**Kick-off memo: six-legged lunar rover prototype**

The planetary robotics laboratory needs a table-top prototype of a lunar rover that walks on six legs and also rolls on wheels. It will be used to develop gaits and control, and to show visitors how one machine crosses both rough and smooth ground. We build one a year.

Size and mass
- Standing, it fits in a 600 mm circle and is at most 280 mm high.
- The body clears the floor by at least 50 mm.
- It weighs at most 3.5 kg with its battery, so that one person can lift it.

Movement
- It walks equally well in any direction, with three feet down at a time.
- It steps over a 25 mm sill.
- It stands on four legs with two opposite legs raised as arms. There is no payload.
- It rolls on a smooth hard floor at 5 m a minute and follows a bend of 1.2 m radius.
- It changes between walking and rolling unaided.

Power and control
- The supply is 6 V, to suit our bench equipment. A charge lasts 0.4 h at a mean draw of 36 W.
- It charges without being opened.
- One switch stops every drive while the computer stays on. The robot may then sink, but must not damage itself.
- A short circuit in one drive must not stop the others.
- It takes commands by radio and by a serial cable.

Use and care
- It works indoors on dry floors. It needs no protection against dust or vacuum.
- The electronics are covered against fingers and knocks.
- A damaged leg can be changed while the other five stay attached.

Processes, suppliers and layout are open.

The designer's answer:

### What a leg has to hold

I aim at 3.0 kg, inside the 3.5 kg limit. My piece list with wire comes nearer 3.2 kg, so I size the joints for that, a weight of 31.4 N. The hard case is the walking step, with three feet down and 10.5 N on each. Standing on four feet gives 7.9 N for as long as the arms are up. Rolling on four wheels, while one pair of legs changes over, gives the same force on a longer lever.

### Six like legs round a circle

A long body with three legs a side walks well forwards, but is weaker sideways. Walking in any direction favours a round body, with waists every 60° on a 137 mm radius. All six legs are the same, with no mirrored pieces.

Each leg has a vertical waist axis, then level lift and knee axes. The links are 30 mm from waist to lift, 70 mm to the knee and 120 mm to the foot tip. Standing, the foot is 91 mm outboard of the lift axis. A 100 mm thigh would step further but make that lever 120 mm, and the lift torque on three feet would rise from 0.95 to 1.26 N m.

### Wheels on the calves

Small wheels fixed under the body would hang in the 50 mm of clearance and catch on the sill. Wheels at the leg tips would need brakes for walking. I put a wheel on each calf, 78 mm below the knee and 27 mm inboard. On its feet the robot carries the wheels about 14 mm off the floor. To roll, it swings the calves out to 80° from upright and stands on the wheels, and the waists steer. No separate lowering or steering gear is needed.

Turning four of the waists by 60° puts all wheels in line. A 1.2 m bend takes two of them to 70°, so the waists get ±75°.

### Four servos a leg

Standard hobby servos bring motor, gears, bearings and drive electronics in one case, and one case size serves all four axes. I count a third of stall torque as steady rating.

- **Lift:** on three feet, 10.5 N × 0.091 m = 0.95 N m, less about 0.11 for the leg's own weight. Over a stride this reaches an estimated 0.90. Standing on six feet takes 0.36 N m, already above the 0.31 rating of a 0.94 N m servo. I choose 2.6 N m, rated 0.86.
- **Knee:** on four wheels, 7.9 N × 0.072 m = 0.57 N m. A 1.75 N m servo is rated 0.58.
- **Waist:** drag of a tenth of the weight, shared by three feet, is 1.05 N × 0.121 m = 0.13 N m. A 0.94 N m servo is rated 0.31.
- **Wheel:** the same drag over six wheels is 0.52 N × 0.022 m = 0.011 N m. An endlessly turning 0.4 N m servo is ample.

Each horn is fixed to its plate or wheel by two M3 screws 17 mm apart. At 0.9 N m they carry 0.9 / 0.017 = 53 N each, so the horns are aluminium, tapped through 3 mm.

A servo output alone would carry its link from one side. Opposite each waist, lift and knee output, a milled acetal stub is screwed to the servo's floor. Its 4.9 mm journal runs in a reamed 5 mm hole, so each joint is held on both sides. The wheel carries at most 7.9 N, about 7 mm outside the servo's case, so it runs on the servo's own bearings.

### Flat plates instead of bent brackets

At one robot a year I want no moulds for the frame. Bent brackets at every joint would make pivot alignment depend on the bends. Flat plates held apart by spacers keep it in the drilled holes. Nine kinds of plate are routed from 3 mm polycarbonate, with no inside corner tighter than the cutter.

The two decks lie 48 mm apart, and each waist is held between them. A foot's 10.5 N at 121 mm from the waist makes 1.27 N m. Over 51 mm between the decks' mid-planes that is mainly a 25 N push and pull along the plates. If one 24 mm arm took the whole upward load, its root would see 10.5 × 29.7 / 36 = 8.7 MPa, well under polycarbonate's yield of about 60 MPa. Every step repeats that load, so fatigue at the root's 3 mm corners has still to be worked out before release.

In the hip, two aluminium bars carry the waist servo's ears between two side plates 20 mm apart. The calf is three plates bolted together: one frames the knee servo, one the wheel servo, and one ends in a tang for the foot. The foot is a turned acetal post with two dowels, and a stretched rubber cap shuts them in.

### Cover and electronics

The cover is a white ABS dome, vacuum-formed over one tool. It lets the radio through, and a hemisphere has no corners to thin. It ends inside the waist screws, which stay reachable.

The servo controller sits between the decks. The lower deck is left whole beneath it, since windows there would save only 19 g and let a finger through to the board. The battery lies above it across a 62 × 106 mm opening, and the carrier board and radio stand beside it under the dome. Five nickel-metal hydride cells give 6 V and 3 Ah.

All servos at hard work take 6 × 3.0 = 18 A, hence thick AWG12 leads and a 20 A fuse. Each servo has its own resettable 2 A fuse. A 50 A switch cuts the servo rail only, and a small one switches the logic. The charging jack sits above the power switch, outside the dome.

Wheel, knee and lift leads run inward together, with a loop at each joint tied at both ends. The waist lead joins them at the hip. The serial cable is clipped under the upper deck.

### Building and changing a leg

Each leg is built on the bench. The upper deck gets its spacers first, and then each leg is screwed on by its waist horn. The lower deck, with controller and switches, goes on over the six stubs. A screw and washer under each stub make both deck arms share the load. Leg leads, battery, boards and dome follow. M3 screws without lock nuts have nylon patches, since liquid thread lock cracks polycarbonate.

To change a leg, I unplug its leads, cut their ties, unscrew the lower deck and the six washers, let the deck down clear of the stubs and undo that leg's two horn screws.

### Check against the brief

- **600 mm circle:** met, about 528 mm over the foot caps.
- **280 mm height:** met, 249 mm.
- **50 mm clearance:** met, 63 mm under the bumpers.
- **3.5 kg:** not yet shown, since about 3.2 kg is an estimate and leaves under a tenth in hand; to be weighed before release, and lightened if it is over.
- **Any direction, three feet down:** the layout allows it. The lift's 0.90 N m passes its 0.86 rating for the half of each stride that the foot is down. The root mean square over time is about 0.6, so heating is to be tested.
- **25 mm sill:** the foot clears it, since 20° more lift raises it 37 mm before it swings; the crossing is to be tested. The foot must not land with anything over 14 mm high beneath its wheel.
- **Two legs as arms:** met, 0.60 N m per lift against 0.86.
- **5 m a minute:** 315°/s on a 22 mm radius gives 7 m a minute unloaded; to be tested under load.
- **1.2 m bend:** the waists reach it, with 70° of 75°. The wheels have no speed feedback, so how well the robot follows the bend is to be tested.
- **Unaided change to wheels:** on four wheels the lifts hold an estimated 0.83 N m of their 0.86 and the knees 0.57 of 0.58, with little in hand; to be tested.
- **6 V, 0.4 h at 36 W:** 14.4 Wh of the pack's 18 Wh; to be tested.
- **Closed charging, drive switch, radio and cable:** met, by the jack outside the dome, a switch in the servo rail only, the radio module and the serial port.
- **Short circuit in one drive:** not shown by separate fuses alone. The 2 A fuse must open before the pack's 20 A fuse, and before the shared rail sags enough to stop the other servos; the trip times have to be worked out and then tried with a real short.
- **Sinking at power-off:** there are no brakes, so the body drops onto six rubber bumpers; to be tested.
- **Covered electronics:** met against fingers under the dome, whose rim stands only 3 mm off the deck, and from below by the lower deck; open for knocks, which the dome has to be tested for at its thinnest formed wall; missed for the controller, which is open at the sides between the decks. Before release it needs a cover at the sides, clear of the swinging hips, and its heat inside that cover has to be tested. Still to be worked out is how this cover lets 24 servo leads in, leaves room for their loops at the waists, and comes off to reach the plugs. The model still lacks it.
- **Leg change:** met, since the other five stay screwed to the upper deck, though the whole lower deck has to be let down.

Besides fatigue of the deck arms, two other weak spots remain. Standing, the wheel plate meets the hip at −26° of knee, so the controller must limit that joint unless the thigh is raised. The dome's wall after forming is also uncertain, so its tabs are adjustable.

design.py (build123d, millimetres) builds the pieces and their assembly, and ends with product, the parts list, where each made piece names the folder of its shop programs. Its other words: bodies: what moves as one, the first standing still; joins: how the copies of a body hold; joints: a tree, each at 0 in the pose drawn; holds_by: the pair that keeps a setting, or hand, or load; order: each copy with the way it comes from, and how far; show: about six seconds of the product at work; yearly: how many are made in a year; spec: the ratings, loads, sizes and flows of such a product; drives: what moves each axis; balances: it walks, flies, swims or balances; harnesses: wires and cables with their ends, holds and runs, cut to length; tolerances: datums, sizes and fits that matter, by piece. Part 1 of 2:

FILE: design.py
"""Six-legged lunar rover prototype: two decks under a dome, and six like legs with waist, lift, knee and wheel."""
from math import acos, asin, atan2, copysign, cos, degrees, hypot, radians, sin, sqrt, tan

from build123d import *


# ---- Skeleton
LEGS = 6
BODY_R = 137  # centre to waist axis
HIP_L = 30  # waist to lift axis
THIGH_L = 70  # lift to knee axis
CALF_L = 120
WHEEL_AT = (-27, -78)  # wheel axis from the knee: outward, up
WAIST_RANGE = (-75, 75)  # from a radial leg: 60 sets the wheels in line, and the rest steers them
LIFT_RANGE = (-70, 110)  # from a level thigh, upward: the servo's 180 degrees, from where the upper thigh spacer nears the hip
KNEE_RANGE = (-40, 140)  # from a calf square to the thigh, outward
TUCK_LIFT = 40  # the knee folds right in only with the thigh raised so; standing, the wheel plate meets the hip at -26, a limit for the controller

# ---- Standing pose
WAIST_POSE = (-5, -7, -7, 4, -5, -2)
LIFT_POSE = 10
KNEE_POSE = 1

# ---- Plate stock and fastenings
PLATE_T = 3  # yellow polycarbonate
SHEET_T = 2  # aluminium brackets
BEND_R = 2
M3 = 3
M3_CLEAR = 3.3
CORNER_R = 1.6  # inside corners left by the cutter
HEX_AF = 6  # spacer bar
SPACER_THREAD = 9
SPACER_DRILL = 11
M3_CORE = 2.5
M2 = 2
M2_CLEAR = 2.2
THREAD_CHAMFER = 0.2
FORK_GAP = 48  # between the decks, and between the thigh plates
HIP_GAP = 20  # between the hip's side plates

# ---- Standard hobby servo: output on z, underside of the ears on z = 0, long end toward -x
SERVO_L = 40.6
SERVO_W = 19.8
SERVO_NEAR = 10.1  # output axis to the near end
SERVO_MID = SERVO_NEAR - SERVO_L / 2
SERVO_DOWN = 27
SERVO_UP = 9.2
COLLAR_D = 13
COLLAR_H = 1.6
HUMP_W = 9
EAR_SPAN = 54.4
EAR_T = 2.5
EAR_HOLE = 4.3
EAR_PITCH = (48, 10)  # standard servo mounting pattern
EAR_HOLES = [(SERVO_MID + i * EAR_PITCH[0] / 2, j * EAR_PITCH[1] / 2) for i in (1, -1) for j in (1, -1)]
COVER_SEAM = -4.5  # under the gear cover
CASE_SCREWS = [(SERVO_MID + i * (SERVO_L - 5) / 2, j * (SERVO_W - 5) / 2) for i in (1, -1) for j in (1, -1)]
CASE_THREAD = 6.5  # M2, in the gear cover
LEAD_Z = 6 - SERVO_DOWN
GROMMET = (1, 4.6, 3)  # proud, wide, high
SPLINE_D = 5.9  # 24-tooth servo spline
SPLINE_ROOT = 5.4
SPLINE_TEETH = 24
SPLINE_TOP = 14.6
OUTPUT_SEAT = 8  # length of the output in its two bearings
OUTPUT_THREAD = 6
HORN_D = 24
HORN_T = 3  # aluminium, tapped through: six turns for each of two M3 screws, which carry 53 N each in a step
HORN_FOOT = 11.3
HORN_TOP = 16
HORN_PILOT = 7.8
HORN_PITCH = 17
HORN_HOLES = [(HORN_PITCH / 2, 0), (-HORN_PITCH / 2, 0)]
PILOT_HOLE = 8  # takes the horn's pilot and clears its centre screw
HORN_CLEAR = 3.1  # close on the M3 screws
TAPPING_CORE = 1.7  # for 2.2 tapping screws
WINDOW_PLAY = 0.5
LEAD_NOTCH = (5.4, 5)  # deep, wide: the grommet passes with its lead bent up on two diameters

# ---- Pivot stub, opposite each joint servo's output
PIVOT_D = 5  # reamed
PIVOT_PLAY = 0.1
END_PLAY = 0.4
STUB_BASE_T = 2.5
STUB_HEEL = -9  # far end of the base
STUB_LIP = (1.5, 0.7)  # thick, high
STUB_LIP_END = 2  # of the two side lips
STUB_SEAT_W = SERVO_W + 0.1  # between them
STUB_SCREW_L = 30  # in place of the servo's two near case screws
STUB_SHOULDER_D = 9
STUB_SHOULDER = FORK_GAP - SERVO_DOWN - HORN_TOP - END_PLAY
STUB_L = 8.3
KEEPER = (2.7, 8, 0.8)  # ISO 7093 M2.5 washer under each waist: both deck arms share the leg's load
LEAD_IN = 0.4

# ---- Hip, from the waist axis at the height of the lift axis: outward, up
FRAME_HALF = 13  # half the width of a frame round a servo
HIP_TOP = 10
CROWN = 19  # top of a frame above its servo's axis
HIP_KEEL = 38.4  # radius about the lift axis that the lower thigh spacer passes, wherever the servo sits in its window
HIP_POST = 11  # inner edge of the lift servo's frame
HIP_BELLY = -23
HIP_TAIL = -42
HIP_SPACERS = [(15.5, 6), (15.5, -30.5)]
LEAD_SLOT = (15, -21, 10, 4.4)  # the waist servo's plug passes: outward, up, long, wide
HORN_SIDE_WINDOWS = [[(8, 2), (-11, 2), (8, -19)], [(-8, -15), (-28, 6), (-28, -15)]]
PIVOT_SIDE_TAIL = [(HIP_TAIL, -9), (-23, -9), (HIP_POST, -31)]
PIVOT_SIDE_WINDOW = [(8, 2), (-27, 2), (8, -21)]
# Two flat bars carry the waist servo's ears and are screwed to both sides. From the middle of a bar's top: its ear holes and its end hole
FRONT_BAR = dict(wide=6, high=13, ear=0, ear_thread=6.3, ear_drill=7.1, end=(0, -10.2))
TAIL_BAR = dict(wide=10, high=6, ear=2.2, ear_thread=6, ear_drill=6, end=(-2.2, -3))
UPPER_UNDER = 14  # underside of the upper deck
WAIST_EARS = UPPER_UNDER - HORN_TOP
LIFT_EARS = HIP_GAP / 2 + PLATE_T  # across the leg, for the lift and knee servos

# ---- Thigh, from the lift axis
THIGH_W = 23
THIGH_SPACERS = [(27, 7.5), (42, -7.5)]
THIGH_SPACER_TURNS = (-20, -10)  # a flat toward the servo frame that swings up to it

# ---- Calf, from the knee axis
BLADE = (16, -42, -74)  # outer edge, top and bottom of the calf plate's blade
ANKLE_Z = -84  # screw through all three plates
ANKLE_END = -91
ANKLE_HALF = 7
SHIN_HALF = 11
SHIN_TOP = SERVO_NEAR - SERVO_L - WINDOW_PLAY / 2
WHEEL_FRAME = (WHEEL_AT[0] - FRAME_HALF, -37, -97)  # inner edge, top and bottom of the wheel servo's frame
WHEEL_FRAME_R = WHEEL_AT[1] - WHEEL_FRAME[2]  # its lower corner stays inside the tyre, which so meets a sill first
TIE_HOLE = 3.5
CALF_BOLTS = [*[(y, x) for x, y in EAR_HOLES[2:]], (0, ANKLE_Z)]
TANG_W = 8
TANG_L = 13
POST_D = 10
CAP_D = 13
CAP_BORE = 9.5  # stretched over the post
POST_TOP = ANKLE_END - CORNER_R
POST_L = CALF_L + POST_TOP - (CAP_D - POST_D) / 2
POST_SLOT = PLATE_T + 0.1
TANG_PLAY = 0.15  # under the tang, so that the pin holes line up
POST_SLOT_L = TANG_L - CORNER_R + TANG_PLAY
PIN_D = 2  # ISO 2338 dowels in holes reamed through post and tang, shut in by the cap
PINS_DOWN = (3, 8.5)  # from the top of the post: two, so that the foot cannot rock

# ---- Wheel
TYRE_BORE = 36  # O-ring 36 x 3.5, drawn unstretched
TYRE_CORD = 3.5
TYRE_SEAT = 37  # stretches the ring
WHEEL_D = 40
WHEEL_W = 6
WHEEL_WEB = 3
WHEEL_DISH_D = 30
WHEEL_DISH = (WHEEL_W - WHEEL_WEB) / 2

# ---- Decks
DECK_R = 108
ARM_W = 24
HATCH = (62, 106)  # under the battery: plugs and terminals are reached, and the controller lifts out
HATCH_Y = 10
SPACER_R = 96
SPACER_ANGLE = 18  # each side of a leg
DECK_TIE = (68, 6)  # along and across each spoke
TIE_PITCH = 9
BUMPER = (12, 9.3, 6)  # across its root and its tip, high: the body sinks on these when the servos are switched off
BUMPER_R = 92

# ---- Dome
DOME_R = 111
DOME_SHEET = 2.4  # 3/32 inch stock
DOME_T = 1.4  # after drawing
DOME_CENTRE = 11  # above its rim
DOME_LIFT = 4  # rim above the deck
DOME_DRAFT = 3
TRIM_H = 4
TRIM_T = 0.8
DOME_SCREW_Z = 6.5  # above the rim
DOME_CLEAR = 3.6
DOME_TAB = (18, 16, 10)  # foot, upright, width
TAB_SET_BACK = 0.12  # a flat tab meets the round wall at its edges
DOME_TAB_HOLE = 12  # from the corner
TAB_SLOT = (4.8, 3.4)  # each tab is set out to the dome as formed
CLINCH_HOLE = 4.2  # self-clinching nut M3

# ---- Electrics
BOARD = (76, 58, 1.6)
BOARD_PITCH = (68, 50)
BOARD_HOLE = 3.2
BOARD_CORNER = 2
STANDOFF_L = 8
CHANNELS = 32  # J1 to J16 on the right bank, J17 to J32 on the left, each from the front
FIRST_CHANNEL = (9, 13, 29, 25, 17, 1)  # of each leg's four
SERVO_AMPS = (0.6, 1.2, 0.8, 0.4)  # waist, lift, knee and wheel at hard work: 18 A in all
VOLTS = 6
CONTROLLER_ON_DECK = Pos(0, -3) * Rot(0, 0, 90)
CARRIER_ON_DECK = Pos(0, -72)
RADIO_ON_DECK = Pos(54, 54) * Rot(0, 0, 90)
RADIO = (52, 34, 1.6)
RADIO_PITCH = (45, 26)
BATTERY = (115, 43, 23)  # five sub-C cells side by side
BATTERY_SOCKET = (10, 4)  # along the pack, proud
XH_HIGH = 7
STRAP = (10, 1.2)  # wide, thick
STRAP_X = 42
STRAP_SLOT = (14, 3.4)
BRACKET = (21, 42, 31)  # foot, upright, width
BRACKET_R = 96  # outer face
BRACKET_CORNER = 2
BRACKET_CLEAR = 3.4
BRACKET_HOLES = [(-14, 9), (-14, -9)]
LOGIC_SWITCH = dict(angle=270, height=31, bush=6, bush_l=9, case=(13.2, 7.9, 9.7), nut=(8, 2), lever=10.5, lug=(4.7, 2, 4.2), tab=(6.4, 2.4))
POWER_SWITCH = dict(angle=90, height=18, bush=12, bush_l=12, case=(30, 18, 21), nut=(14, 2.5), lever=10, lug=(9.5, 8, 7), tab=(9.7, 3.2))
JACK = dict(height=35, bush=8, bush_l=8, flange=(10, 2), body=(6.5, 13), nut=(10, 2))  # 5.5 x 2.1 charging socket above the power switch
BUSH_PLAY = 0.3
TAB_WASHER_T = 0.5
LEVER_TILT = 13
TETHER_D = 4
TETHER_ANGLE = 150
CLIP_R = 88
CLIP_BORE = 3.6  # squeezes the tether's jacket by a tenth
CLIP_T = 1.2
CLIP_W = 10
CLIP_REACH = 9  # cable to screw
MOUNT_W = 9.5  # self-adhesive tie mount
MOUNT_H = 3.4
KNEE_MOUNT = 3  # above the knee axis
WRAP = (19, 0.3)  # two turns of tape: wide, thick
LEAD_ROOM = 2.6
HIP_MOUNTS = [(3, -3), (-23, -10)]  # on the waist servo, in the horn plate's windows

UP = (Align.CENTER, Align.CENTER, Align.MIN)
DOWN = (Align.CENTER, Align.CENTER, Align.MAX)


def grid(pitch):
    return [Pos(i * pitch[0] / 2, j * pitch[1] / 2) for i in (1, -1) for j in (1, -1)]


def dome_radius(radius, z):
    """Radius at height z of the skirt that runs tangent from a sphere of this radius."""
    return radius / cos(radians(DOME_DRAFT)) + (DOME_CENTRE - z) * tan(radians(DOME_DRAFT))


SPOKES = [Rot(0, 0, 360 / LEGS * k) for k in range(LEGS)]
DECK_SPACERS = [s * Rot(0, 0, a) * Pos(SPACER_R, 0) for s in SPOKES for a in (SPACER_ANGLE, -SPACER_ANGLE)]
DOME_TABS = [s * Pos(dome_radius(DOME_R - DOME_T, -DOME_LIFT) - TAB_SET_BACK, 0) for s in SPOKES]
DOME_HOLES = [s * Pos(dome_radius(DOME_R, DOME_SCREW_Z), 0, DOME_SCREW_Z) * Rot(0, 90 - DOME_DRAFT, 0) for s in SPOKES]
TAB_THREAD = DOME_TABS[0].inverse() * Pos(0, 0, DOME_LIFT) * DOME_HOLES[0] * Pos(0, 0, -DOME_T - TAB_SET_BACK)
TAB_HOLES = [t * Pos(-DOME_TAB_HOLE, 0) for t in DOME_TABS]
BRACKETS = [Rot(0, 0, s["angle"]) * Pos(BRACKET_R, 0) for s in (LOGIC_SWITCH, POWER_SWITCH)]
BRACKET_SCREWS = [b * Pos(*h) for b in BRACKETS for h in BRACKET_HOLES]
CONTROLLER_HOLES = [CONTROLLER_ON_DECK * p for p in grid(BOARD_PITCH)]
CARRIER_HOLES = [CARRIER_ON_DECK * p for p in grid(BOARD_PITCH)]
RADIO_HOLES = [RADIO_ON_DECK * p for p in grid(RADIO_PITCH)]
CLIP_ON_DECK = Rot(0, 0, TETHER_ANGLE) * Pos(CLIP_R, 0) * Rot(0, 0, 90)
CLIP_HOLE = CLIP_ON_DECK * Pos(CLIP_REACH, 0)
BAR_XS = [x - bar["ear"] for (x, _), bar in zip(EAR_HOLES[::2], (FRONT_BAR, TAIL_BAR))]
HIP_SCREWS = [*[(x + bar["end"][0], WAIST_EARS + bar["end"][1]) for x, bar in zip(BAR_XS, (FRONT_BAR, TAIL_BAR))], *HIP_SPACERS]


# ---- Sketches that several pieces share
def outline(points, radius=CORNER_R):
    """A polygon with rounded corners."""
    with BuildSketch(mode=Mode.PRIVATE) as shape:
        with BuildLine():
            FilletPolyline(*points, radius=radius, close=True)
        make_face()
    return shape.sketch


def servo_seat():
    """Window, lead notch and four ear holes of a standard servo."""
    with BuildSketch(mode=Mode.PRIVATE) as seat:
        with Locations((SERVO_MID, 0)):
            RectangleRounded(SERVO_L + WINDOW_PLAY, SERVO_W + WINDOW_PLAY, CORNER_R)
        with Locations((SERVO_NEAR, 0)):
            RectangleRounded(2 * LEAD_NOTCH[0], LEAD_NOTCH[1], CORNER_R)
        with Locations(*EAR_HOLES):
            Circle(M3_CLEAR / 2)
    return seat.sketch


def horn_seat():
    """Pilot hole and two screw holes for a round servo horn."""
    with BuildSketch(mode=Mode.PRIVATE) as seat:
        Circle(PILOT_HOLE / 2)
        with Locations(*HORN_HOLES):
            Circle(HORN_CLEAR / 2)
    return seat.sketch


def hip_side(tail, windows):
    """A side of the hip: the lift servo's frame, and a tail beside the waist servo."""
    outer, inner = HIP_L + FRAME_HALF, HIP_L - FRAME_HALF
    keel = -sqrt(HIP_KEEL**2 - FRAME_HALF**2)
    blank = outline([(outer, keel - 6), (outer, CROWN - 5), (outer - 5, CROWN), (inner + 3, CROWN),
                     (HIP_POST + 2, HIP_TOP), (HIP_TAIL, HIP_TOP), *tail, (HIP_POST, keel - 6)], 3)
    seat, cuts = servo_seat(), [outline(w) for w in windows]
    with BuildSketch(mode=Mode.PRIVATE) as side:
        with Locations((HIP_L, 0)):
            Circle(HIP_KEEL)
        Rectangle(-2 * HIP_TAIL + 2, 2 * (FORK_GAP - UPPER_UNDER) - 2)
        add(blank, mode=Mode.INTERSECT)
        add(cuts, mode=Mode.SUBTRACT)
        with Locations(Pos(HIP_L, 0) * Rot(0, 0, 90)):
            add(seat, mode=Mode.SUBTRACT)
        with Locations(*HIP_SCREWS):
            Circle(M3_CLEAR / 2, mode=Mode.SUBTRACT)
    return side.sketch


def thigh_side():
    with BuildSketch(mode=Mode.PRIVATE) as side:
        with Locations((THIGH_L / 2, 0)):
            SlotCenterToCenter(THIGH_L, THIGH_W)
        with Locations(*THIGH_SPACERS):
            Circle(M3_CLEAR / 2, mode=Mode.SUBTRACT)
    return side.sketch


def deck_blank():
    """A disc with six arms, and the spacer holes."""
    with BuildSketch(mode=Mode.PRIVATE) as deck:
        Circle(DECK_R)
        with PolarLocations(BODY_R - ARM_W, LEGS):
            SlotCenterToCenter(2 * ARM_W, ARM_W)
        fillet([v for v in deck.vertices() if abs(Vector(v).length - DECK_R) < 0.01], 3)
        with Locations(*DECK_SPACERS):
            Circle(M3_CLEAR / 2, mode=Mode.SUBTRACT)
    return deck.sketch


def angle_section(foot, upright, lean=0):
    """Section of a bent bracket: the outer corner at the origin, the foot toward -x, the upright leaning over it."""
    slope, across = tan(radians(lean)), SHEET_T / cos(radians(lean))
    top = Vector(-upright * slope, upright)
    with BuildSketch(mode=Mode.PRIVATE) as section:
        Polygon((-foot, 0), (0, 0), top, top - Vector(cos(radians(lean)), sin(radians(lean))) * SHEET_T,
                (-across - SHEET_T * slope, SHEET_T), (-foot, SHEET_T), align=None)
        fillet(section.vertices().sort_by_distance((-SHEET_T, SHEET_T, 0))[0], BEND_R)
        fillet(section.vertices().sort_by_distance((0, 0, 0))[0], BEND_R + SHEET_T)
    return section.sketch


# ---- Body
def make_upper_deck():
    blank, seat = deck_blank(), horn_seat()
    with BuildPart() as deck:
        with BuildSketch():
            add(blank)
            with PolarLocations(BODY_R, LEGS):
                add(seat, rotation=90, mode=Mode.SUBTRACT)
            with GridLocations(2 * STRAP_X, BATTERY[1] + STRAP_SLOT[1], 2, 2):
                SlotOverall(*STRAP_SLOT, mode=Mode.SUBTRACT)
            with Locations(*TAB_HOLES):
                SlotOverall(*TAB_SLOT, mode=Mode.SUBTRACT)
            with Locations((0, HATCH_Y)):
                RectangleRounded(*HATCH, 4, mode=Mode.SUBTRACT)
        extrude(amount=PLATE_T)
        with Locations(*CARRIER_HOLES, *RADIO_HOLES, CLIP_HOLE):
            Hole(M3_CLEAR / 2)
    return deck.part


def make_lower_deck():
    """Without windows, so that it covers the controller from below."""
    blank = deck_blank()
    with BuildPart() as deck:
        with BuildSketch():
            add(blank)
        extrude(amount=PLATE_T)
        with PolarLocations(BODY_R, LEGS):
            Hole(PIVOT_D / 2)
        with Locations(*CONTROLLER_HOLES, *BRACKET_SCREWS):
            Hole(M3_CLEAR / 2)
        with Locations(*[s * Pos(*DECK_TIE) for s in SPOKES]):  # a tie bridge for each leg's leads
            with GridLocations(0, TIE_PITCH, 1, 2):
                Hole(TIE_HOLE / 2)
    return deck.part


def spacer(length):
    """Hexagon bar, tapped M3 from both ends; a short one is tapped through."""
    with BuildPart() as bar:
        with BuildSketch():
            RegularPolygon(HEX_AF / 2, 6, major_radius=False)
        extrude(amount=length)
        with Locations(Pos(0, 0, length), Rot(180, 0, 0)):
            Hole(M3_CORE / 2, SPACER_DRILL)
            CounterSinkHole(M3 / 2, M3 / 2 + THREAD_CHAMFER, length if length < 2 * SPACER_DRILL else SPACER_THREAD, 90)
    return bar.part


def make_long_spacer():
    return spacer(FORK_GAP)


def make_hip_spacer():
    return spacer(HIP_GAP)


def dome_section(radius, bottom=0):
    """Half section of a hemisphere on a drafted skirt."""
    tangent = (radius * cos(radians(DOME_DRAFT)), DOME_CENTRE + radius * sin(radians(DOME_DRAFT)))
    with BuildSketch(Plane.XZ, mode=Mode.PRIVATE) as section:
        with BuildLine():
            Polyline((0, DOME_CENTRE + radius), (0, bottom), (dome_radius(radius, bottom), bottom), tangent)
            CenterArc((0, DOME_CENTRE), radius, DOME_DRAFT, 90 - DOME_DRAFT)
        make_face()
    return section.sketch


def make_dome():
    outside, inside = dome_section(DOME_R), dome_section(DOME_R - DOME_T)
    with BuildPart() as dome:
        revolve(outside, Axis.Z)
        revolve(inside, Axis.Z, mode=Mode.SUBTRACT)
        with Locations(*DOME_HOLES):
            Hole(DOME_CLEAR / 2, 3 * DOME_T)
    return dome.part


def make_rim_trim():
    outer, inner = dome_radius(DOME_R, 0), dome_radius(DOME_R - DOME_T, 0)
    high = TRIM_H - TRIM_T
    top = dome_radius(DOME_R, high)
    with BuildPart() as trim:
        with BuildSketch(Plane.XZ):
            Polygon((inner, -TRIM_T), (outer + TRIM_T, -TRIM_T), (top + TRIM_T, high), (top, high), (outer, 0), (inner, 0), align=None)
        revolve(axis=Axis.Z)
    return trim.part


def make_dome_tab():
    section = angle_section(*DOME_TAB[:2], DOME_DRAFT)
    with BuildPart() as tab:
        extrude(Plane.XZ * section, amount=DOME_TAB[2] / 2, both=True)
        with Locations((-DOME_TAB_HOLE, 0)):
            Hole(BRACKET_CLEAR / 2)
        with Locations(TAB_THREAD):
            Hole(CLINCH_HOLE / 2, SHEET_T + 1)
    return tab.part


def switch_bracket(switch, jack=None):
    section = angle_section(*BRACKET[:2])
    with BuildPart() as bracket:
        extrude(Plane.XZ * section, amount=BRACKET[2] / 2, both=True)
        fillet(bracket.edges().filter_by(Axis.X).group_by(Axis.Z)[-1] + bracket.edges().filter_by(Axis.Z).group_by(Axis.X)[0], BRACKET_CORNER)
        with Locations(*BRACKET_HOLES):
            Hole(BRACKET_CLEAR / 2)
        with Locations(Pos(0, 0, switch["height"]) * Rot(0, 90, 0)):
            Hole((switch["bush"] + BUSH_PLAY) / 2)
            with Locations((0, switch["tab"][0])):  # for the switch's tab washer
                Hole(switch["tab"][1] / 2)
        if jack:
            with Locations(Pos(0, 0, jack["height"]) * Rot(0, 90, 0)):
                Hole((jack["bush"] + BUSH_PLAY) / 2)
    return bracket.part


def make_logic_switch_bracket():
    return switch_bracket(LOGIC_SWITCH)


def make_power_switch_bracket():
    return switch_bracket(POWER_SWITCH, JACK)


def circuit_board():
    with BuildPart() as board:
        with BuildSketch():
            RectangleRounded(*BOARD[:2], BOARD_CORNER)
        extrude(amount=BOARD[2])
        with Locations(*grid(BOARD_PITCH)):
            Hole(BOARD_HOLE / 2)
    return board.part


def make_servo_controller():
    return circuit_board()


def make_carrier_board():
    return circuit_board()


# ---- Leg
def make_hip_horn_plate():
    side = hip_side([(HIP_TAIL, HIP_BELLY), (HIP_POST, HIP_BELLY)], HORN_SIDE_WINDOWS)
    with BuildPart() as plate:
        with BuildSketch():
            add(side)
            with Locations(LEAD_SLOT[:2]):
                SlotOverall(*LEAD_SLOT[2:], rotation=90, mode=Mode.SUBTRACT)
        extrude(amount=PLATE_T)
    return plate.part


def make_hip_pivot_plate():
    side = hip_side(PIVOT_SIDE_TAIL, [PIVOT_SIDE_WINDOW])
    with BuildPart() as plate:
        extrude(side, amount=PLATE_T)
    return plate.part


def hip_bar(size):
    """Flat bar as long as the hip is wide, tapped M3 from end to end, and twice in its top for one ear of the waist servo."""
    with BuildPart() as bar:
        Box(size["wide"], HIP_GAP, size["high"], align=DOWN)
        with Locations(*[Pos(size["end"][0], side * HIP_GAP / 2, size["end"][1]) * Rot(-90 * side, 0, 0) for side in (1, -1)]):
            CounterSinkHole(M3 / 2, M3 / 2 + THREAD_CHAMFER, HIP_GAP, 90)
        with Locations((size["ear"], 0)):
            with GridLocations(0, EAR_PITCH[1], 1, 2):
                Hole(M3_CORE / 2, size["ear_drill"])
                Hole(M3 / 2, size["ear_thread"])
    return bar.part


def make_hip_front_bar():
    return hip_bar(FRONT_BAR)


def make_hip_tail_bar():
    return hip_bar(TAIL_BAR)


def make_thigh_horn_plate():
    side, seat = thigh_side(), horn_seat()
    with BuildPart() as plate:
        with BuildSketch():
            add(side)
            with Locations((0, 0), (THIGH_L, 0)):
                add(seat, mode=Mode.SUBTRACT)
        extrude(amount=PLATE_T)
    return plate.part


def make_thigh_pivot_plate():
    side = thigh_side()
    with BuildPart() as plate:
        extrude(side, amount=PLATE_T)
        with Locations((0, 0), (THIGH_L, 0)):
            Hole(PIVOT_D / 2)
    return plate.part


def make_calf_plate():
    """The knee servo's frame, and a blade that tapers to the ankle screw."""
    edge, top, bottom = BLADE
    blank = outline([(FRAME_HALF, CROWN - 5), (FRAME_HALF - 5, CROWN), (5 - FRAME_HALF, CROWN), (-FRAME_HALF, CROWN - 5),
                     (-FRAME_HALF, top + 4), (-ANKLE_HALF, ANKLE_END + 1), (ANKLE_HALF, ANKLE_END + 1), (ANKLE_HALF, bottom - 6),
                     (edge - 2, bottom), (edge, top), (FRAME_HALF, top + 4)], 4)
    seat = servo_seat()
    with BuildPart() as plate:
        with BuildSketch():
            add(blank)
            add(seat, rotation=90, mode=Mode.SUBTRACT)
        extrude(amount=PLATE_T)
        with Locations((0, ANKLE_Z)):
            Hole(M3_CLEAR / 2)
    return plate.part


def make_wheel_plate():
    """The middle layer of the calf, with the wheel servo's frame on its inner side."""
    inner, top, bottom = WHEEL_FRAME
    neck, ankle = SHIN_HALF - 2, ANKLE_HALF - 2.5
    heel, sole = (inner, WHEEL_AT[1] - sqrt(WHEEL_FRAME_R**2 - FRAME_HALF**2)), (WHEEL_AT[0], bottom)
    seat = servo_seat()
    with BuildPart() as plate:
        with BuildSketch() as shape:
            with BuildLine():
                FilletPolyline(sole, (-FRAME_HALF - 2, bottom), (-ANKLE_HALF - 2, ANKLE_END + 1), (ankle, ANKLE_END + 1), (neck, SHIN_TOP),
                               (-FRAME_HALF, SHIN_TOP), (-FRAME_HALF, top), (inner, top), heel, radius=2)
                RadiusArc(heel, sole, -WHEEL_FRAME_R)
            make_face()
            fillet(shape.vertices().sort_by_distance((*heel, 0))[0], 2)
            with Locations(WHEEL_AT):
                add(seat, rotation=-90, mode=Mode.SUBTRACT)
        extrude(amount=PLATE_T)
        with Locations(*CALF_BOLTS):
            Hole(M3_CLEAR / 2)
    return plate.part


def make_foot_plate():
    """Tapers from the knee to a tang for the foot post."""
    side = [(SHIN_HALF, SHIN_TOP), (ANKLE_HALF, ANKLE_END), (TANG_W / 2, ANKLE_END), (TANG_W / 2, ANKLE_END - TANG_L)]
    with BuildPart() as plate:
        with BuildSketch() as shape:
            Polygon(*[(-x, z) for x, z in side], *side[::-1], align=None)
            levels = shape.vertices().group_by(Axis.Y)
            fillet(levels[2] + levels[1].sort_by(Axis.X)[1:3], CORNER_R)
            chamfer(shape.vertices().group_by(Axis.Y)[0], 2 * LEAD_IN)
        extrude(amount=PLATE_T)
        with Locations(*CALF_BOLTS):
            Hole(M3_CLEAR / 2)
        with Locations(*[(0, POST_TOP - down) for down in PINS_DOWN]):
            Hole(PIN_D / 2)
    return plate.part


def bullet_section(diameter, top=0):
    """Half section of the foot: a shank that ends in a half ball about the foot's centre."""
    r, centre = diameter / 2, POST_D / 2 - POST_L
    with BuildSketch(Plane.XZ, mode=Mode.PRIVATE) as section:
        with BuildLine():
            Polyline((r, centre), (r, top), (0, top), (0, centre - r))
            CenterArc((0, centre), r, -90, 90)
        make_face()
    return section.sketch


def make_foot_post():
    section = bullet_section(POST_D)
    with BuildPart() as post:
        revolve(section, Axis.Z)
        Box(POST_D, POST_SLOT, POST_SLOT_L, align=DOWN, mode=Mode.SUBTRACT)
        with Locations(*[Pos(0, 0, -down) * Rot(90, 0, 0) for down in PINS_DOWN]):
            Hole(PIN_D / 2)
    return post.part


def make_foot_cap():
    outside, inside = bullet_section(CAP_D), bullet_section(CAP_BORE)
    with BuildPart() as cap:
        revolve(outside, Axis.Z)
        revolve(inside, Axis.Z, mode=Mode.SUBTRACT)
    return cap.part


def stub_outline():
    half, lip = SERVO_W / 2, STUB_SEAT_W / 2 + STUB_LIP[0]
    side = [(STUB_HEEL, lip), (STUB_LIP_END, lip), (STUB_LIP_END + 2, half), (SERVO_NEAR + STUB_LIP[0], half)]
    return outline([*[(x, -y) for x, y in side], *side[::-1]])


def make_pivot_stub():
    """Three lips take the servo's floor by its sides and near end, and set the journal in line with the output; two case screws hold it."""
    base, (thick, high) = stub_outline(), STUB_LIP
    with BuildPart() as stub:
        extrude(Pos(0, 0, -high) * base, amount=high + STUB_BASE_T, dir=(0, 0, 1))
        with BuildSketch():
            Rectangle(2 * SERVO_NEAR, STUB_SEAT_W)
            with Locations((SERVO_NEAR, 0)):
                Rectangle(SERVO_NEAR - STUB_LIP_END, STUB_SEAT_W + 3 * thick, align=(Align.MAX, Align.CENTER))
        extrude(amount=-high, mode=Mode.SUBTRACT)
        Cylinder(STUB_SHOULDER_D / 2, STUB_SHOULDER, align=UP)
        Cylinder((PIVOT_D - PIVOT_PLAY) / 2, STUB_L, align=UP)
        chamfer(stub.edges().sort_by(Axis.Z)[-1], LEAD_IN)
        Hole(TAPPING_CORE / 2)  # takes the keeper's screw at the waist
        with Locations(*CASE_SCREWS[:2]):
            Hole(M2_CLEAR / 2)
    return stub.part


def make_wheel():
    """A disc dished on both sides, with a round groove for the tyre; the horn bears on z = 0."""
    seat = horn_seat()
    with BuildPart() as wheel:
        with Locations((0, 0, WHEEL_WEB / 2)):
            Cylinder(WHEEL_D / 2, WHEEL_W)
            Torus((TYRE_SEAT + TYRE_CORD) / 2, TYRE_CORD / 2, mode=Mode.SUBTRACT)
        with Locations((0, 0, WHEEL_WEB), (0, 0, -WHEEL_DISH)):
            Cylinder(WHEEL_DISH_D / 2, WHEEL_DISH, align=UP, mode=Mode.SUBTRACT)
        extrude(seat, amount=WHEEL_WEB, mode=Mode.SUBTRACT)
        chamfer(wheel.edges().filter_by_position(Axis.Z, -0.1, 0.1).sort_by_distance((0, 0, 0))[0], LEAD_IN)
    return wheel.part


# ---- Bought units
def make_servo_case(stub=False):
    """With a stub, the two near case screws are taken out."""
    with BuildPart() as case:
        with BuildSketch(Plane.XY.offset(-SERVO_DOWN)):
            with Locations((SERVO_MID, 0)):
                RectangleRounded(SERVO_L, SERVO_W, 1.2)
        extrude(amount=SERVO_DOWN + SERVO_UP)
        chamfer(case.edges().group_by(Axis.Z)[-1], 0.8)
        with BuildSketch(Plane.XY.offset(COVER_SEAM), Plane.XY.offset(4 - SERVO_DOWN)):  # seams of gear cover and floor
            with Locations((SERVO_MID, 0)):
                Rectangle(SERVO_L + 1, SERVO_W + 1)
                Rectangle(SERVO_L - 0.8, SERVO_W - 0.8, mode=Mode.SUBTRACT)
        extrude(amount=0.3, mode=Mode.SUBTRACT)
        with BuildSketch() as ears:
            with Locations((SERVO_MID, 0)):
                Rectangle(EAR_SPAN, SERVO_W - 1)
            chamfer(ears.vertices(), 2)
            with Locations(*EAR_HOLES):
                Circle(EAR_HOLE / 2, mode=Mode.SUBTRACT)
        extrude(amount=EAR_T)
        with BuildSketch(Plane.XY.offset(SERVO_UP)):  # bearing collar and the hump over the gear pins
            Circle(COLLAR_D / 2)
            with Locations((SERVO_MID, 0)):
                Rectangle(SERVO_L / 2, HUMP_W)
        extrude(amount=COLLAR_H)
        with Locations((0, 0, SERVO_UP + COLLAR_H)):
            Hole(SPLINE_D / 2 + 0.05, OUTPUT_SEAT)
        with Locations((SERVO_NEAR, 0, LEAD_Z)):
            Box(2 * GROMMET[0], *GROMMET[1:])
        with Locations(*[(x, y, -SERVO_DOWN) for x, y in CASE_SCREWS]):  # sunk case screws
            Hole(1.6, 0.8)
        if stub:
            with Locations(*[(x, y, COVER_SEAM) for x, y in CASE_SCREWS[:2]]):
                Cylinder(M2_CLEAR / 2, SERVO_DOWN, align=DOWN, mode=Mode.SUBTRACT)
                Cylinder(M2 / 2, CASE_THREAD, align=UP, mode=Mode.SUBTRACT)
    return case.part


def spline_section():
    with BuildSketch(mode=Mode.PRIVATE) as section:
        Polygon(*[Vector((SPLINE_ROOT if k % 2 else SPLINE_D) / 2, 0).rotate(Axis.Z, 180 / SPLINE_TEETH * k)
                  for k in range(2 * SPLINE_TEETH)], align=None)
    return section.sketch


def make_servo_output():
    teeth, collar = spline_section(), SERVO_UP + COLLAR_H
    with BuildPart() as shaft:
        with Locations((0, 0, collar)):
            Cylinder(SPLINE_D / 2 + 0.02, OUTPUT_SEAT, align=DOWN)
        extrude(Pos(0, 0, collar) * teeth, amount=SPLINE_TOP - collar)
        with Locations((0, 0, SPLINE_TOP)):
            Hole(M3 / 2, OUTPUT_THREAD)
    return shaft.part


def make_servo_horn():
    teeth = spline_section()
    with BuildPart() as horn:
        with Locations((0, 0, HORN_TOP)):
            Cylinder(HORN_D / 2, HORN_T, align=DOWN)
            Cylinder(4.5, HORN_TOP - HORN_FOOT, align=DOWN)
            Cylinder(HORN_PILOT / 2, 1.2, align=UP)
            chamfer(horn.edges().sort_by(Axis.Z)[-1], LEAD_IN)
            Cylinder(3, 1.2, align=UP, mode=Mode.SUBTRACT)
        extrude(Pos(0, 0, HORN_FOOT) * teeth, amount=SPLINE_TOP - HORN_FOOT, mode=Mode.SUBTRACT)
        Hole(M3_CLEAR / 2)
        with Locations(*HORN_HOLES):
            Hole(M3 / 2)
    return horn.part


def make_tyre():
    with BuildPart() as tyre:
        Torus((TYRE_BORE + TYRE_CORD) / 2, TYRE_CORD / 2)
    return tyre.part


def make_battery():
    length, width, height = BATTERY
    with BuildPart() as pack:
        with BuildSketch(Plane.XZ):
            with Locations((0, height / 2)):
                SlotOverall(length, height)
        extrude(amount=width / 2, both=True)
        with Locations((BATTERY_SOCKET[0], width / 2, height / 2)):  # XT60 socket
            Box(16, 2 * BATTERY_SOCKET[1], 8)
    return pack.part


def make_battery_strap():
    width, height = BATTERY[1], BATTERY[2] + PLATE_T
    with BuildPart() as strap:  # round the pack and through two slots of the deck
        with BuildSketch(Plane.YZ):
            with Locations((0, height / 2)):
                RectangleRounded(width + 2 * STRAP[1], height + 2 * STRAP[1], STRAP[1])
                Rectangle(width, height, mode=Mode.SUBTRACT)
        extrude(amount=STRAP[0] / 2, both=True)
    return strap.part


def make_radio():
    with BuildPart() as radio:
        Box(*RADIO, align=UP)
        with Locations(*grid(RADIO_PITCH)):
            Hole(BOARD_HOLE / 2)
        with Locations((0, 0, RADIO[2])):
            Box(32, 32, 10, align=UP)  # screening can
            with Locations((RADIO_PITCH[0] / 2, 0)):
                Box(3, 12, 2, align=UP)  # chip aerial
            with Locations((-RADIO_PITCH[0] / 2, 0)):
                Box(5.8, 12.4, XH_HIGH, align=UP)  # JST XH socket
    return radio.part


def make_toggle_switch(switch):
    """It seats behind the panel on z = 0."""
    bush, depth, (pitch, lug_w, lug_l), (tab, tab_hole) = switch["bush"], TAB_WASHER_T + switch["case"][2], switch["lug"], switch["tab"]
    with BuildPart() as toggle:
        Cylinder(tab + TAB_WASHER_T, TAB_WASHER_T, align=DOWN)
        with Locations((tab, 0)):
            Box(TAB_WASHER_T, tab_hole - 2 * BUSH_PLAY, SHEET_T - TAB_WASHER_T, align=UP)
        with Locations((0, 0, -TAB_WASHER_T)):
            Box(*switch["case"], align=DOWN)
        Cylinder(bush / 2, switch["bush_l"], align=UP)
        with Locations((0, 0, -depth), (pitch, 0, -depth)):
            Box(0.8, lug_w, lug_l, align=DOWN)
        with Locations((0, 0, switch["bush_l"])):
            Hole(bush / 3 + 0.05, 0.7 * bush)
    return toggle.part


def make_toggle_lever(switch):
    bush, reach = switch["bush"], switch["lever"]
    with BuildPart() as lever:
        Sphere(bush / 3)
        Cone(bush / 6, bush / 4, reach + bush / 3, align=UP)
        fillet(lever.edges().sort_by(Axis.Z)[-1], bush / 6)
    return lever.part


def make_charge_jack():
    """Its flange seats on the panel at z = 0."""
    with BuildPart() as jack:
        Cylinder(JACK["flange"][0] / 2, JACK["flange"][1], align=UP)
        Cylinder(JACK["bush"] / 2, JACK["bush_l"], align=DOWN)
        Cylinder(JACK["body"][0] / 2, JACK["body"][1], align=DOWN)
        with BuildSketch(Plane.XY.offset(JACK["flange"][1])):  # for a 5.5 x 2.1 barrel plug
            Circle(5.7 / 2)
            Circle(2 / 2, mode=Mode.SUBTRACT)
        extrude(amount=-9, mode=Mode.SUBTRACT)
    return jack.part


def make_bumper():
    root, tip, high = BUMPER
    with BuildPart() as bumper:
        Cone(tip / 2, root / 2, high, align=DOWN)
        fillet(bumper.edges().group_by(Axis.Z)[0], 1.8)
    return bumper.part


def make_tether_clip():
    r = CLIP_BORE / 2
    with BuildPart() as clip:
        with BuildSketch(Plane.XZ):
            Rectangle(CLIP_REACH + 4, 2 * CLIP_T, align=Align.MIN)
            with Locations((0, r + CLIP_T)):
                Circle(r + CLIP_T)
                Circle(r, mode=Mode.SUBTRACT)
        extrude(amount=CLIP_W / 2, both=True)
        with Locations((CLIP_REACH, 0)):
            Hole(M3_CLEAR / 2)
    return clip.part


def make_tie_mount():
    with BuildPart() as mount:
        with BuildSketch():
            RectangleRounded(MOUNT_W, MOUNT_W, CORNER_R)
        extrude(amount=1)
        Box(7, 3, MOUNT_H, align=UP)
        with Locations((0, 0, 1)):
            Box(4, 3, 1.5, align=UP, mode=Mode.SUBTRACT)
    return mount.part


def make_knee_wrap():
    """Tape wound round the knee servo and its frame, over the wheel servo's lead."""
    half = SERVO_W / 2
    side = [(half, -SERVO_DOWN), (FRAME_HALF, -PLATE_T), (FRAME_HALF, 0), (half, SERVO_UP), (HUMP_W / 2, SERVO_UP + COLLAR_H)]
    with BuildPart() as wrap:
        with BuildSketch():
            inside = Polygon(side[0], (half + LEAD_ROOM, -LIFT_EARS - 1), *side[1:], *[(-x, y) for x, y in side[::-1]], align=None)
            offset(amount=WRAP[1])
            add(inside, mode=Mode.SUBTRACT)
        extrude(amount=WRAP[0])
    return wrap.part


# ---- Standard parts
def make_button_screw(length):
    with BuildPart() as screw:  # ISO 7380 M3
        with BuildSketch(Plane.XZ):
            with BuildLine():
                Polyline((1.3, 1.65), (0, 1.65), (0, -length), (M3 / 2, -length), (M3 / 2, 0), (2.85, 0), (2.85, 0.3))
                RadiusArc((2.85, 0.3), (1.3, 1.65), -3.5)
            make_face()
        revolve(axis=Axis.Z)
        with BuildSketch(Plane.XY.offset(1.65)):
            RegularPolygon(1, 6, major_radius=False)
        extrude(amount=-1.1, mode=Mode.SUBTRACT)
    return screw.part


def make_tapping_screw():
    with BuildPart() as screw:  # pan head 2.2 x 6.5
        with BuildSketch(Plane.XZ):
            Polygon((0, -6.5), (0.2, -6.5), (1.1, -4.7), (1.1, 0), (2.1, 0), (2.1, 1.1), (1.4, 1.8), (0, 1.8), align=None)
        revolve(axis=Axis.Z)
        with BuildSketch(Plane.XY.offset(1.8)):
            Rectangle(2.2, 0.5)
            Rectangle(0.5, 2.2)
        extrude(amount=-1, mode=Mode.SUBTRACT)
    return screw.part


def make_stub_screw():
    with BuildPart() as screw:  # a servo's long case screw, threaded at its end only
        with BuildSketch(Plane.XZ):
            Polygon((0, -STUB_SCREW_L), (M2 / 2, -STUB_SCREW_L), (M2 / 2, 0), (1.8, 0), (1.8, 0.9), (1.2, 1.6), (0, 1.6), align=None)
        revolve(axis=Axis.Z)
        with BuildSketch(Plane.XY.offset(1.6)):
            Rectangle(2, 0.5)
            Rectangle(0.5, 2)
        extrude(amount=-1, mode=Mode.SUBTRACT)
    return screw.part


def make_hexagon(across, height, thread):
    """A standoff or a panel nut."""
    with BuildPart() as hexagon:
        with BuildSketch():
            RegularPolygon(across / 2, 6, major_radius=False, rotation=30)
        extrude(amount=height)
        Hole(thread / 2)
    return hexagon.part


def make_lock_nut():
    with BuildPart() as nut:  # ISO 10511 M3
        with BuildSketch():
            RegularPolygon(5.5 / 2, 6, major_radius=False, rotation=30)
        extrude(amount=2.4)
        with Locations((0, 0, 2.4)):
            Cone(2.6, 2.2, 1.6, align=UP)
        Hole(M3 / 2)
    return nut.part


def make_clinch_nut():
    with BuildPart() as nut:  # self-clinching M3
        Cylinder(6.3 / 2, 1.5, align=UP)
        Cylinder(CLINCH_HOLE / 2, 0.9, align=DOWN)
        Hole(M3 / 2)
    return nut.part


def make_keeper_washer():
    with BuildPart() as washer:
        Cylinder(KEEPER[1] / 2, KEEPER[2], align=UP)
        Hole(KEEPER[0] / 2)
    return washer.part


def make_dowel_pin():
    with BuildPart() as pin:  # ISO 2338 2 x 10
        Cylinder(PIN_D / 2, POST_D, align=UP)
        chamfer(pin.edges().filter_by(GeomType.CIRCLE), 0.2)
    return pin.part


# ---- Where the links stand
LEAN = LIFT_POSE + KNEE_POSE
BALL_L = CALF_L - CAP_D / 2  # knee to the centre of the foot
LIFT_Z = BALL_L * cos(radians(LEAN)) + CAP_D / 2 - THIGH_L * sin(radians(LIFT_POSE))
ROOTS = [s * Pos(BODY_R, 0, LIFT_Z) for s in SPOKES]
HIPS = [root * Rot(0, 0, turn) for root, turn in zip(ROOTS, WAIST_POSE)]
THIGHS = [hip * Pos(HIP_L, 0, 0) * Rot(0, -LIFT_POSE, 0) for hip in HIPS]
CALVES = [thigh * Pos(THIGH_L, 0, 0) * Rot(0, -KNEE_POSE, 0) for thigh in THIGHS]

FLIP = Rot(180, 0, 0)
UPPER = Pos(0, 0, LIFT_Z + UPPER_UNDER)
LOWER = UPPER * Pos(0, 0, -FORK_GAP - PLATE_T)
ON_UPPER, ON_LOWER = UPPER * Pos(0, 0, PLATE_T), LOWER * Pos(0, 0, PLATE_T)
DOME = ON_UPPER * Pos(0, 0, DOME_LIFT)
RAISED = Pos(0, 0, STANDOFF_L)
STANDOFFS = [ON_LOWER * p for p in CONTROLLER_HOLES] + [ON_UPPER * p for p in CARRIER_HOLES + RADIO_HOLES]
LOGIC_SEAT, POWER_SEAT = [ON_LOWER * b * Plane((-SHEET_T, 0, s["height"]), (0, 1, 0), (1, 0, 0)).location
                          for b, s in zip(BRACKETS, (LOGIC_SWITCH, POWER_SWITCH))]
LOGIC_LEVER, POWER_LEVER = [seat * Pos(0, 0, s["bush_l"] - s["bush"] / 3) * Rot(0, -LEVER_TILT, 0)
                            for seat, s in ((LOGIC_SEAT, LOGIC_SWITCH), (POWER_SEAT, POWER_SWITCH))]
JACK_SEAT = ON_LOWER * BRACKETS[1] * Plane((0, 0, JACK["height"]), (0, 1, 0), (1, 0, 0)).location
CLIP = UPPER * CLIP_ON_DECK * FLIP
TETHER_MOUNT = UPPER * Pos(-42, 36) * Rot(0, 180, 0)


def upright(y):
    """A leg's plate whose horn-side face lies at y; its own z points to the pivot side."""
    return Pos(0, y, 0) * Rot(90, 0, 0)


def crosswise(x, y, z, near_end):
    """A servo or horn whose axis points across the leg, to the horn side."""
    return Plane((x, y, z), near_end, (0, 1, 0)).location


def both_ends(place, length):
    """The two screws of a spacer, each through a plate."""
    return [place * Pos(0, 0, -PLATE_T) * FLIP, place * Pos(0, 0, length + PLATE_T)]


WHEEL_EARS = LIFT_EARS - PLATE_T
THIGH_INSIDE = LIFT_EARS + HORN_TOP
WAIST_SERVO = Pos(0, 0, WAIST_EARS)
LIFT_SERVO = crosswise(HIP_L, LIFT_EARS, 0, (0, 0, 1))
KNEE_SERVO = crosswise(0, LIFT_EARS, 0, (0, 0, 1))
WHEEL_SERVO = crosswise(WHEEL_AT[0], WHEEL_EARS, WHEEL_AT[1], (0, 0, -1))
HIP_BARS = [upright(HIP_GAP / 2) * Pos(*p) for p in HIP_SCREWS]
THIGH_BARS = [upright(THIGH_INSIDE) * Pos(*p) * Rot(0, 0, a) for p, a in zip(THIGH_SPACERS, THIGH_SPACER_TURNS)]
FOOT = Pos(0, LIFT_EARS - 2.5 * PLATE_T, POST_TOP)

# Each leg's servo outputs, in the order waist, lift, knee, wheel; each turns with the link that its horn is screwed to
OUTPUTS = [[root * WAIST_SERVO * Rot(0, 0, 90), thigh * crosswise(0, LIFT_EARS, 0, (1, 0, 0)),
            thigh * crosswise(THIGH_L, LIFT_EARS, 0, (1, 0, 0)), calf * WHEEL_SERVO] for root, thigh, calf in zip(ROOTS, THIGHS, CALVES)]
HORNS = [place for leg in OUTPUTS for place in leg]
STUBS = [place * Pos(0, 0, -SERVO_DOWN) * FLIP for hip, calf in zip(HIPS, CALVES) for place in (hip * WAIST_SERVO, hip * LIFT_SERVO, calf * KNEE_SERVO)]
KEEPERS = [stub * Pos(0, 0, STUB_L) for stub in STUBS[::3]]
# Each leg's tie mounts: two on the waist servo and one on the knee servo, with x along the leads
MOUNTS = [[*[hip * crosswise(x, SERVO_W / 2, z, (-1, 0, 0)) for x, z in HIP_MOUNTS], calf * Plane((SERVO_W / 2, 0, KNEE_MOUNT), (0, 0, 1), (1, 0, 0)).location]
          for hip, calf in zip(HIPS, CALVES)]
# Each leg's bolts through a servo's ear and one plate, 4 + 2 + 4
EAR_BOLTS = [servo * Pos(*hole) for hip, calf in zip(HIPS, CALVES) for servo, holes in (
    (hip * LIFT_SERVO, EAR_HOLES), (calf * KNEE_SERVO, EAR_HOLES[:2]), (calf * WHEEL_SERVO, EAR_HOLES)) for hole in holes]
# The bolts through the calf's three plates, from the pivot side, with their grip; the upper two also hold an ear of the knee servo
SANDWICH = [(calf * upright(LIFT_EARS - 3 * PLATE_T) * Pos(*p) * Rot(0, 0, 90), 3 * PLATE_T + ear) for calf in CALVES for p, ear in zip(CALF_BOLTS, (EAR_T, EAR_T, 0))]

if __name__ == "__main__":
    servo, wheel_servo, output, horn = make_servo_case(stub=True), make_servo_case(), make_servo_output(), make_servo_horn()
    stub, stub_screw = make_pivot_stub(), make_stub_screw()
    hip_horn_plate, hip_pivot_plate, front_bar, tail_bar = make_hip_horn_plate(), make_hip_pivot_plate(), make_hip_front_bar(), make_hip_tail_bar()
    thigh_horn_plate, thigh_pivot_plate = make_thigh_horn_plate(), make_thigh_pivot_plate()
    calf_plate, wheel_plate, foot_plate, wrap = make_calf_plate(), make_wheel_plate(), make_foot_plate(), make_knee_wrap()
    post, cap, pin, wheel, tyre = make_foot_post(), make_foot_cap(), make_dowel_pin(), make_wheel(), make_tyre()
    long_spacer, hip_spacer, tab, strap = make_long_spacer(), make_hip_spacer(), make_dome_tab(), make_battery_strap()
    screw_6, screw_8, screw_10, screw_14, screw_16 = [make_button_screw(length) for length in (6, 8, 10, 14, 16)]
    clinch_nut, keeper, bumper = make_clinch_nut(), make_keeper_washer(), make_bumper()
    tapping_screw, nut, standoff, mount = make_tapping_screw(), make_lock_nut(), make_hexagon(5.5, STANDOFF_L, M3), make_tie_mount()
    assembly = Compound(children=[
        LOWER * make_lower_deck(),  # Lower deck-1
        UPPER * make_upper_deck(),  # Upper deck-1
        *[ON_LOWER * p * long_spacer for p in DECK_SPACERS],  # Deck spacer
        *[end * screw_10 for p in DECK_SPACERS for end in both_ends(ON_LOWER * p, FORK_GAP)],  # Deck screw
        *[LOWER * s * Pos(BUMPER_R, 0) * bumper for s in SPOKES],  # Bumper
        DOME * make_dome(),  # Dome-1
        DOME * make_rim_trim(),  # Rim trim-1
        *[ON_UPPER * p * tab for p in DOME_TABS],  # Dome tab
        *[ON_UPPER * p * TAB_THREAD * Pos(0, 0, -SHEET_T) * FLIP * clinch_nut for p in DOME_TABS],  # Clinch nut
        *[UPPER * p * FLIP * screw_10 for p in TAB_HOLES],  # Tab screw
        *[ON_UPPER * p * Pos(0, 0, SHEET_T) * nut for p in TAB_HOLES],  # Tab nut
        *[DOME * p * screw_6 for p in DOME_HOLES],  # Dome screw
        ON_LOWER * CONTROLLER_ON_DECK * RAISED * make_servo_controller(),  # Servo controller board-1
        ON_UPPER * CARRIER_ON_DECK * RAISED * make_carrier_board(),  # Carrier board-1
        ON_UPPER * RADIO_ON_DECK * RAISED * make_radio(),  # Radio module-1
        *[p * standoff for p in STANDOFFS],  # Standoff
        *[p * Pos(0, 0, -PLATE_T) * FLIP * screw_6 for p in STANDOFFS],  # Standoff screw
        *[p * RAISED * Pos(0, 0, BOARD[2]) * screw_6 for p in STANDOFFS],  # Board screw
        ON_UPPER * make_battery(),  # Battery-1
        *[UPPER * Pos(x, 0) * strap for x in (STRAP_X, -STRAP_X)],  # Battery strap
        ON_LOWER * BRACKETS[0] * make_logic_switch_bracket(),  # Logic switch bracket-1
        ON_LOWER * BRACKETS[1] * make_power_switch_bracket(),  # Power switch bracket-1
        *[LOWER * p * FLIP * screw_10 for p in BRACKET_SCREWS],  # Bracket screw
        *[ON_LOWER * p * Pos(0, 0, SHEET_T) * nut for p in BRACKET_SCREWS],  # Bracket nut
        LOGIC_SEAT * make_toggle_switch(LOGIC_SWITCH),  # Logic switch-1
        LOGIC_LEVER * make_toggle_lever(LOGIC_SWITCH),  # Logic switch lever-1
        LOGIC_SEAT * Pos(0, 0, SHEET_T) * make_hexagon(*LOGIC_SWITCH["nut"], LOGIC_SWITCH["bush"]),  # Logic switch nut-1
        POWER_SEAT * make_toggle_switch(POWER_SWITCH),  # Power switch-1
        POWER_LEVER * make_toggle_lever(POWER_SWITCH),  # Power switch lever-1
        POWER_SEAT * Pos(0, 0, SHEET_T) * make_hexagon(*POWER_SWITCH["nut"], POWER_SWITCH["bush"]),  # Power switch nut-1
        JACK_SEAT * make_charge_jack(),  # Charge jack-1
        JACK_SEAT * Pos(0, 0, -SHEET_T) * FLIP * make_hexagon(*JACK["nut"], JACK["bush"]),  # Charge jack nut-1
        CLIP * make_tether_clip(),  # Tether clip-1

        UPPER * CLIP_HOLE * Pos(0, 0, -2 * CLIP_T) * FLIP * screw_10,  # Clip screw-1
        ON_UPPER * CLIP_HOLE * nut,  # Clip nut-1
        *[hip * upright(HIP_GAP / 2 + PLATE_T) * hip_horn_plate for hip in HIPS],  # Hip horn plate
        *[hip * upright(-HIP_GAP / 2) * hip_pivot_plate for hip in HIPS],  # Hip pivot plate
        *[hip * WAIST_SERVO * Pos(BAR_XS[0], 0) * front_bar for hip in HIPS],  # Hip front bar
        *[hip * WAIST_SERVO * Pos(BAR_XS[1], 0) * tail_bar for hip in HIPS],  # Hip tail bar
        *[hip * p * hip_spacer for hip in HIPS for p in HIP_BARS[2:]],  # Hip spacer
        *[end * screw_10 for hip in HIPS for p in HIP_BARS for end in both_ends(hip * p, HIP_GAP)],  # Hip screw
        *[thigh * upright(THIGH_INSIDE + PLATE_T) * thigh_horn_plate for thigh in THIGHS],  # Thigh horn plate
        *[thigh * upright(THIGH_INSIDE - FORK_GAP) * thigh_pivot_plate for thigh in THIGHS],  # Thigh pivot plate
        *[thigh * p * long_spacer for thigh in THIGHS for p in THIGH_BARS],  # Thigh spacer
        *[end * screw_10 for thigh in THIGHS for p in THIGH_BARS for end in both_ends(thigh * p, FORK_GAP)],  # Thigh screw
        *[calf * upright(LIFT_EARS) * calf_plate for calf in CALVES],  # Calf plate
        *[calf * upright(LIFT_EARS - PLATE_T) * wheel_plate for calf in CALVES],  # Wheel plate
        *[calf * upright(LIFT_EARS - 2 * PLATE_T) * foot_plate for calf in CALVES],  # Foot plate
        *[p * screw_16 for p, grip in SANDWICH if grip > 3 * PLATE_T],  # Calf screw
        *[p * screw_14 for p, grip in SANDWICH if grip == 3 * PLATE_T],  # Ankle screw
        *[p * Pos(0, 0, -grip) * FLIP * nut for p, grip in SANDWICH],  # Calf nut
        *[calf * FOOT * post for calf in CALVES],  # Foot post
        *[calf * FOOT * Pos(0, POST_D / 2, -down) * Rot(90, 0, 0) * pin for calf in CALVES for down in PINS_DOWN],  # Foot pin
        *[calf * FOOT * cap for calf in CALVES],  # Foot cap
        *[leg[3] * Pos(0, 0, HORN_TOP) * wheel for leg in OUTPUTS],  # Wheel
        *[leg[3] * Pos(0, 0, HORN_TOP + WHEEL_WEB / 2) * tyre for leg in OUTPUTS],  # Tyre
        *[hip * WAIST_SERVO * servo for hip in HIPS],  # Waist servo
        *[hip * LIFT_SERVO * servo for hip in HIPS],  # Lift servo
        *[calf * KNEE_SERVO * servo for calf in CALVES],  # Knee servo
        *[calf * WHEEL_SERVO * wheel_servo for calf in CALVES],  # Wheel servo
        *[leg[0] * output for leg in OUTPUTS],  # Waist servo output
        *[leg[1] * output for leg in OUTPUTS],  # Lift servo output
        *[leg[2] * output for leg in OUTPUTS],  # Knee servo output
        *[leg[3] * output for leg in OUTPUTS],  # Wheel servo output
        *[p * horn for p in HORNS],  # Horn
        *[p * Pos(0, 0, HORN_TOP) * screw_6 for p in HORNS],  # Spline screw
        *[p * Pos(*h, HORN_TOP + PLATE_T) * screw_6 for p in HORNS for h in HORN_HOLES],  # Horn screw
        *[p * stub for p in STUBS],  # Pivot stub
        *[p * Pos(*h, STUB_BASE_T) * stub_screw for p in STUBS for h in CASE_SCREWS[:2]],  # Stub screw
        *[p * keeper for p in KEEPERS],  # Keeper washer
        *[p * Pos(0, 0, KEEPER[2]) * tapping_screw for p in KEEPERS],  # Keeper screw
        *[hip * WAIST_SERVO * Pos(*h, EAR_T) * screw_8 for hip in HIPS for h in EAR_HOLES],  # Waist screw
        *[p * Pos(0, 0, EAR_T) * screw_10 for p in EAR_BOLTS],  # Ear screw
        *[p * Pos(0, 0, -PLATE_T) * FLIP * nut for p in EAR_BOLTS],  # Ear nut
        *[p * mount for leg in MOUNTS for p in leg],  # Tie mount
        TETHER_MOUNT * mount,  # Tether mount-1
        *[calf * Pos(0, LIFT_EARS, SERVO_NEAR - SERVO_L) * wrap for calf in CALVES],  # Knee wrap
    ])


# ---- Names and places for the product's description
JOINTS = ("waist", "lift", "knee", "wheel")
LEG_NUMBERS = range(1, LEGS + 1)


def named(piece, count, leg=1):
    """The copies of a piece on one leg, which has count of them."""
    return [f"{piece}-{(leg - 1) * count + k + 1}" for k in range(count)]


def point(frame, *at):
    return [round(v, 3) for v in (frame * Pos(*at)).position]


def way(frame, *along):
    return [round(v, 6) for v in ((frame * Pos(*along)).position - frame.position).normalized()]


def put(copies, direction=None, travel=20):
    step = {"put": [copies] if isinstance(copies, str) else copies}
    return {**step, "from": direction, "travel": travel} if direction else step


def thread(start, end, d=M3, pitch=0.5, male=False):
    return {"male": male, "d": d, "pitch": pitch, "from": start, "to": end}


def horn_set(n, joint):
    """Output, horn, centre screw and two horn screws of one servo of leg n."""
    k = JOINTS.index(joint)
    return [f"{joint.title()} servo output-{n}", named("Horn", 4, n)[k], named("Spline screw", 4, n)[k], *named("Horn screw", 8, n)[2 * k:2 * k + 2]]


def stub_set(n, joint):
    """The pivot stub of one joint of leg n, and its two screws."""
    k = JOINTS.index(joint)
    return [named("Pivot stub", 3, n)[k], *named("Stub screw", 6, n)[2 * k:2 * k + 2]]


def leg_bodies(n):
    screws, nuts, mounts = named("Ear screw", 10, n), named("Ear nut", 10, n), named("Tie mount", 3, n)
    return {
        f"hip {n}": [*[f"{p}-{n}" for p in ("Hip horn plate", "Hip pivot plate", "Hip front bar", "Hip tail bar", "Waist servo", "Lift servo", "Keeper washer", "Keeper screw")],
                     *named("Hip spacer", 2, n), *named("Hip screw", 8, n), *named("Waist screw", 4, n), *stub_set(n, "waist"), *stub_set(n, "lift"),
                     *screws[:4], *nuts[:4], *mounts[:2]],
        f"thigh {n}": [f"Thigh horn plate-{n}", f"Thigh pivot plate-{n}", *named("Thigh spacer", 2, n), *named("Thigh screw", 4, n),
                       *horn_set(n, "lift"), *horn_set(n, "knee")],
        f"calf {n}": [*[f"{p}-{n}" for p in ("Calf plate", "Wheel plate", "Foot plate", "Foot post", "Foot cap", "Knee servo", "Wheel servo", "Knee wrap")],
                      *named("Foot pin", 2, n), *named("Calf screw", 2, n), f"Ankle screw-{n}", *named("Calf nut", 3, n), *stub_set(n, "knee"),
                      *screws[4:], *nuts[4:], mounts[2]],
        f"wheel {n}": [f"Wheel-{n}", f"Tyre-{n}", *horn_set(n, "wheel")],
    }


def leg_joints(n):
    hip, thigh, calf = HIPS[n - 1], THIGHS[n - 1], CALVES[n - 1]
    across = way(hip, 0, -1, 0)
    return [
        {"name": f"waist {n}", "type": "hinge", "on": "body", "moves": f"hip {n}", "at": point(hip, 0, 0, 0), "axis": [0, 0, 1],
         "range": [a - WAIST_POSE[n - 1] for a in WAIST_RANGE]},
        {"name": f"lift {n}", "type": "hinge", "on": f"hip {n}", "moves": f"thigh {n}", "at": point(thigh, 0, 0, 0), "axis": across,
         "range": [a - LIFT_POSE for a in LIFT_RANGE]},
        {"name": f"knee {n}", "type": "hinge", "on": f"thigh {n}", "moves": f"calf {n}", "at": point(calf, 0, 0, 0), "axis": across,
         "range": [a - KNEE_POSE for a in KNEE_RANGE], "after": {f"lift {n}": TUCK_LIFT - LIFT_POSE}},
        {"name": f"wheel {n}", "type": "hinge", "on": f"calf {n}", "moves": f"wheel {n}", "at": point(calf * WHEEL_SERVO, 0, 0, SERVO_UP), "axis": across},
    ]
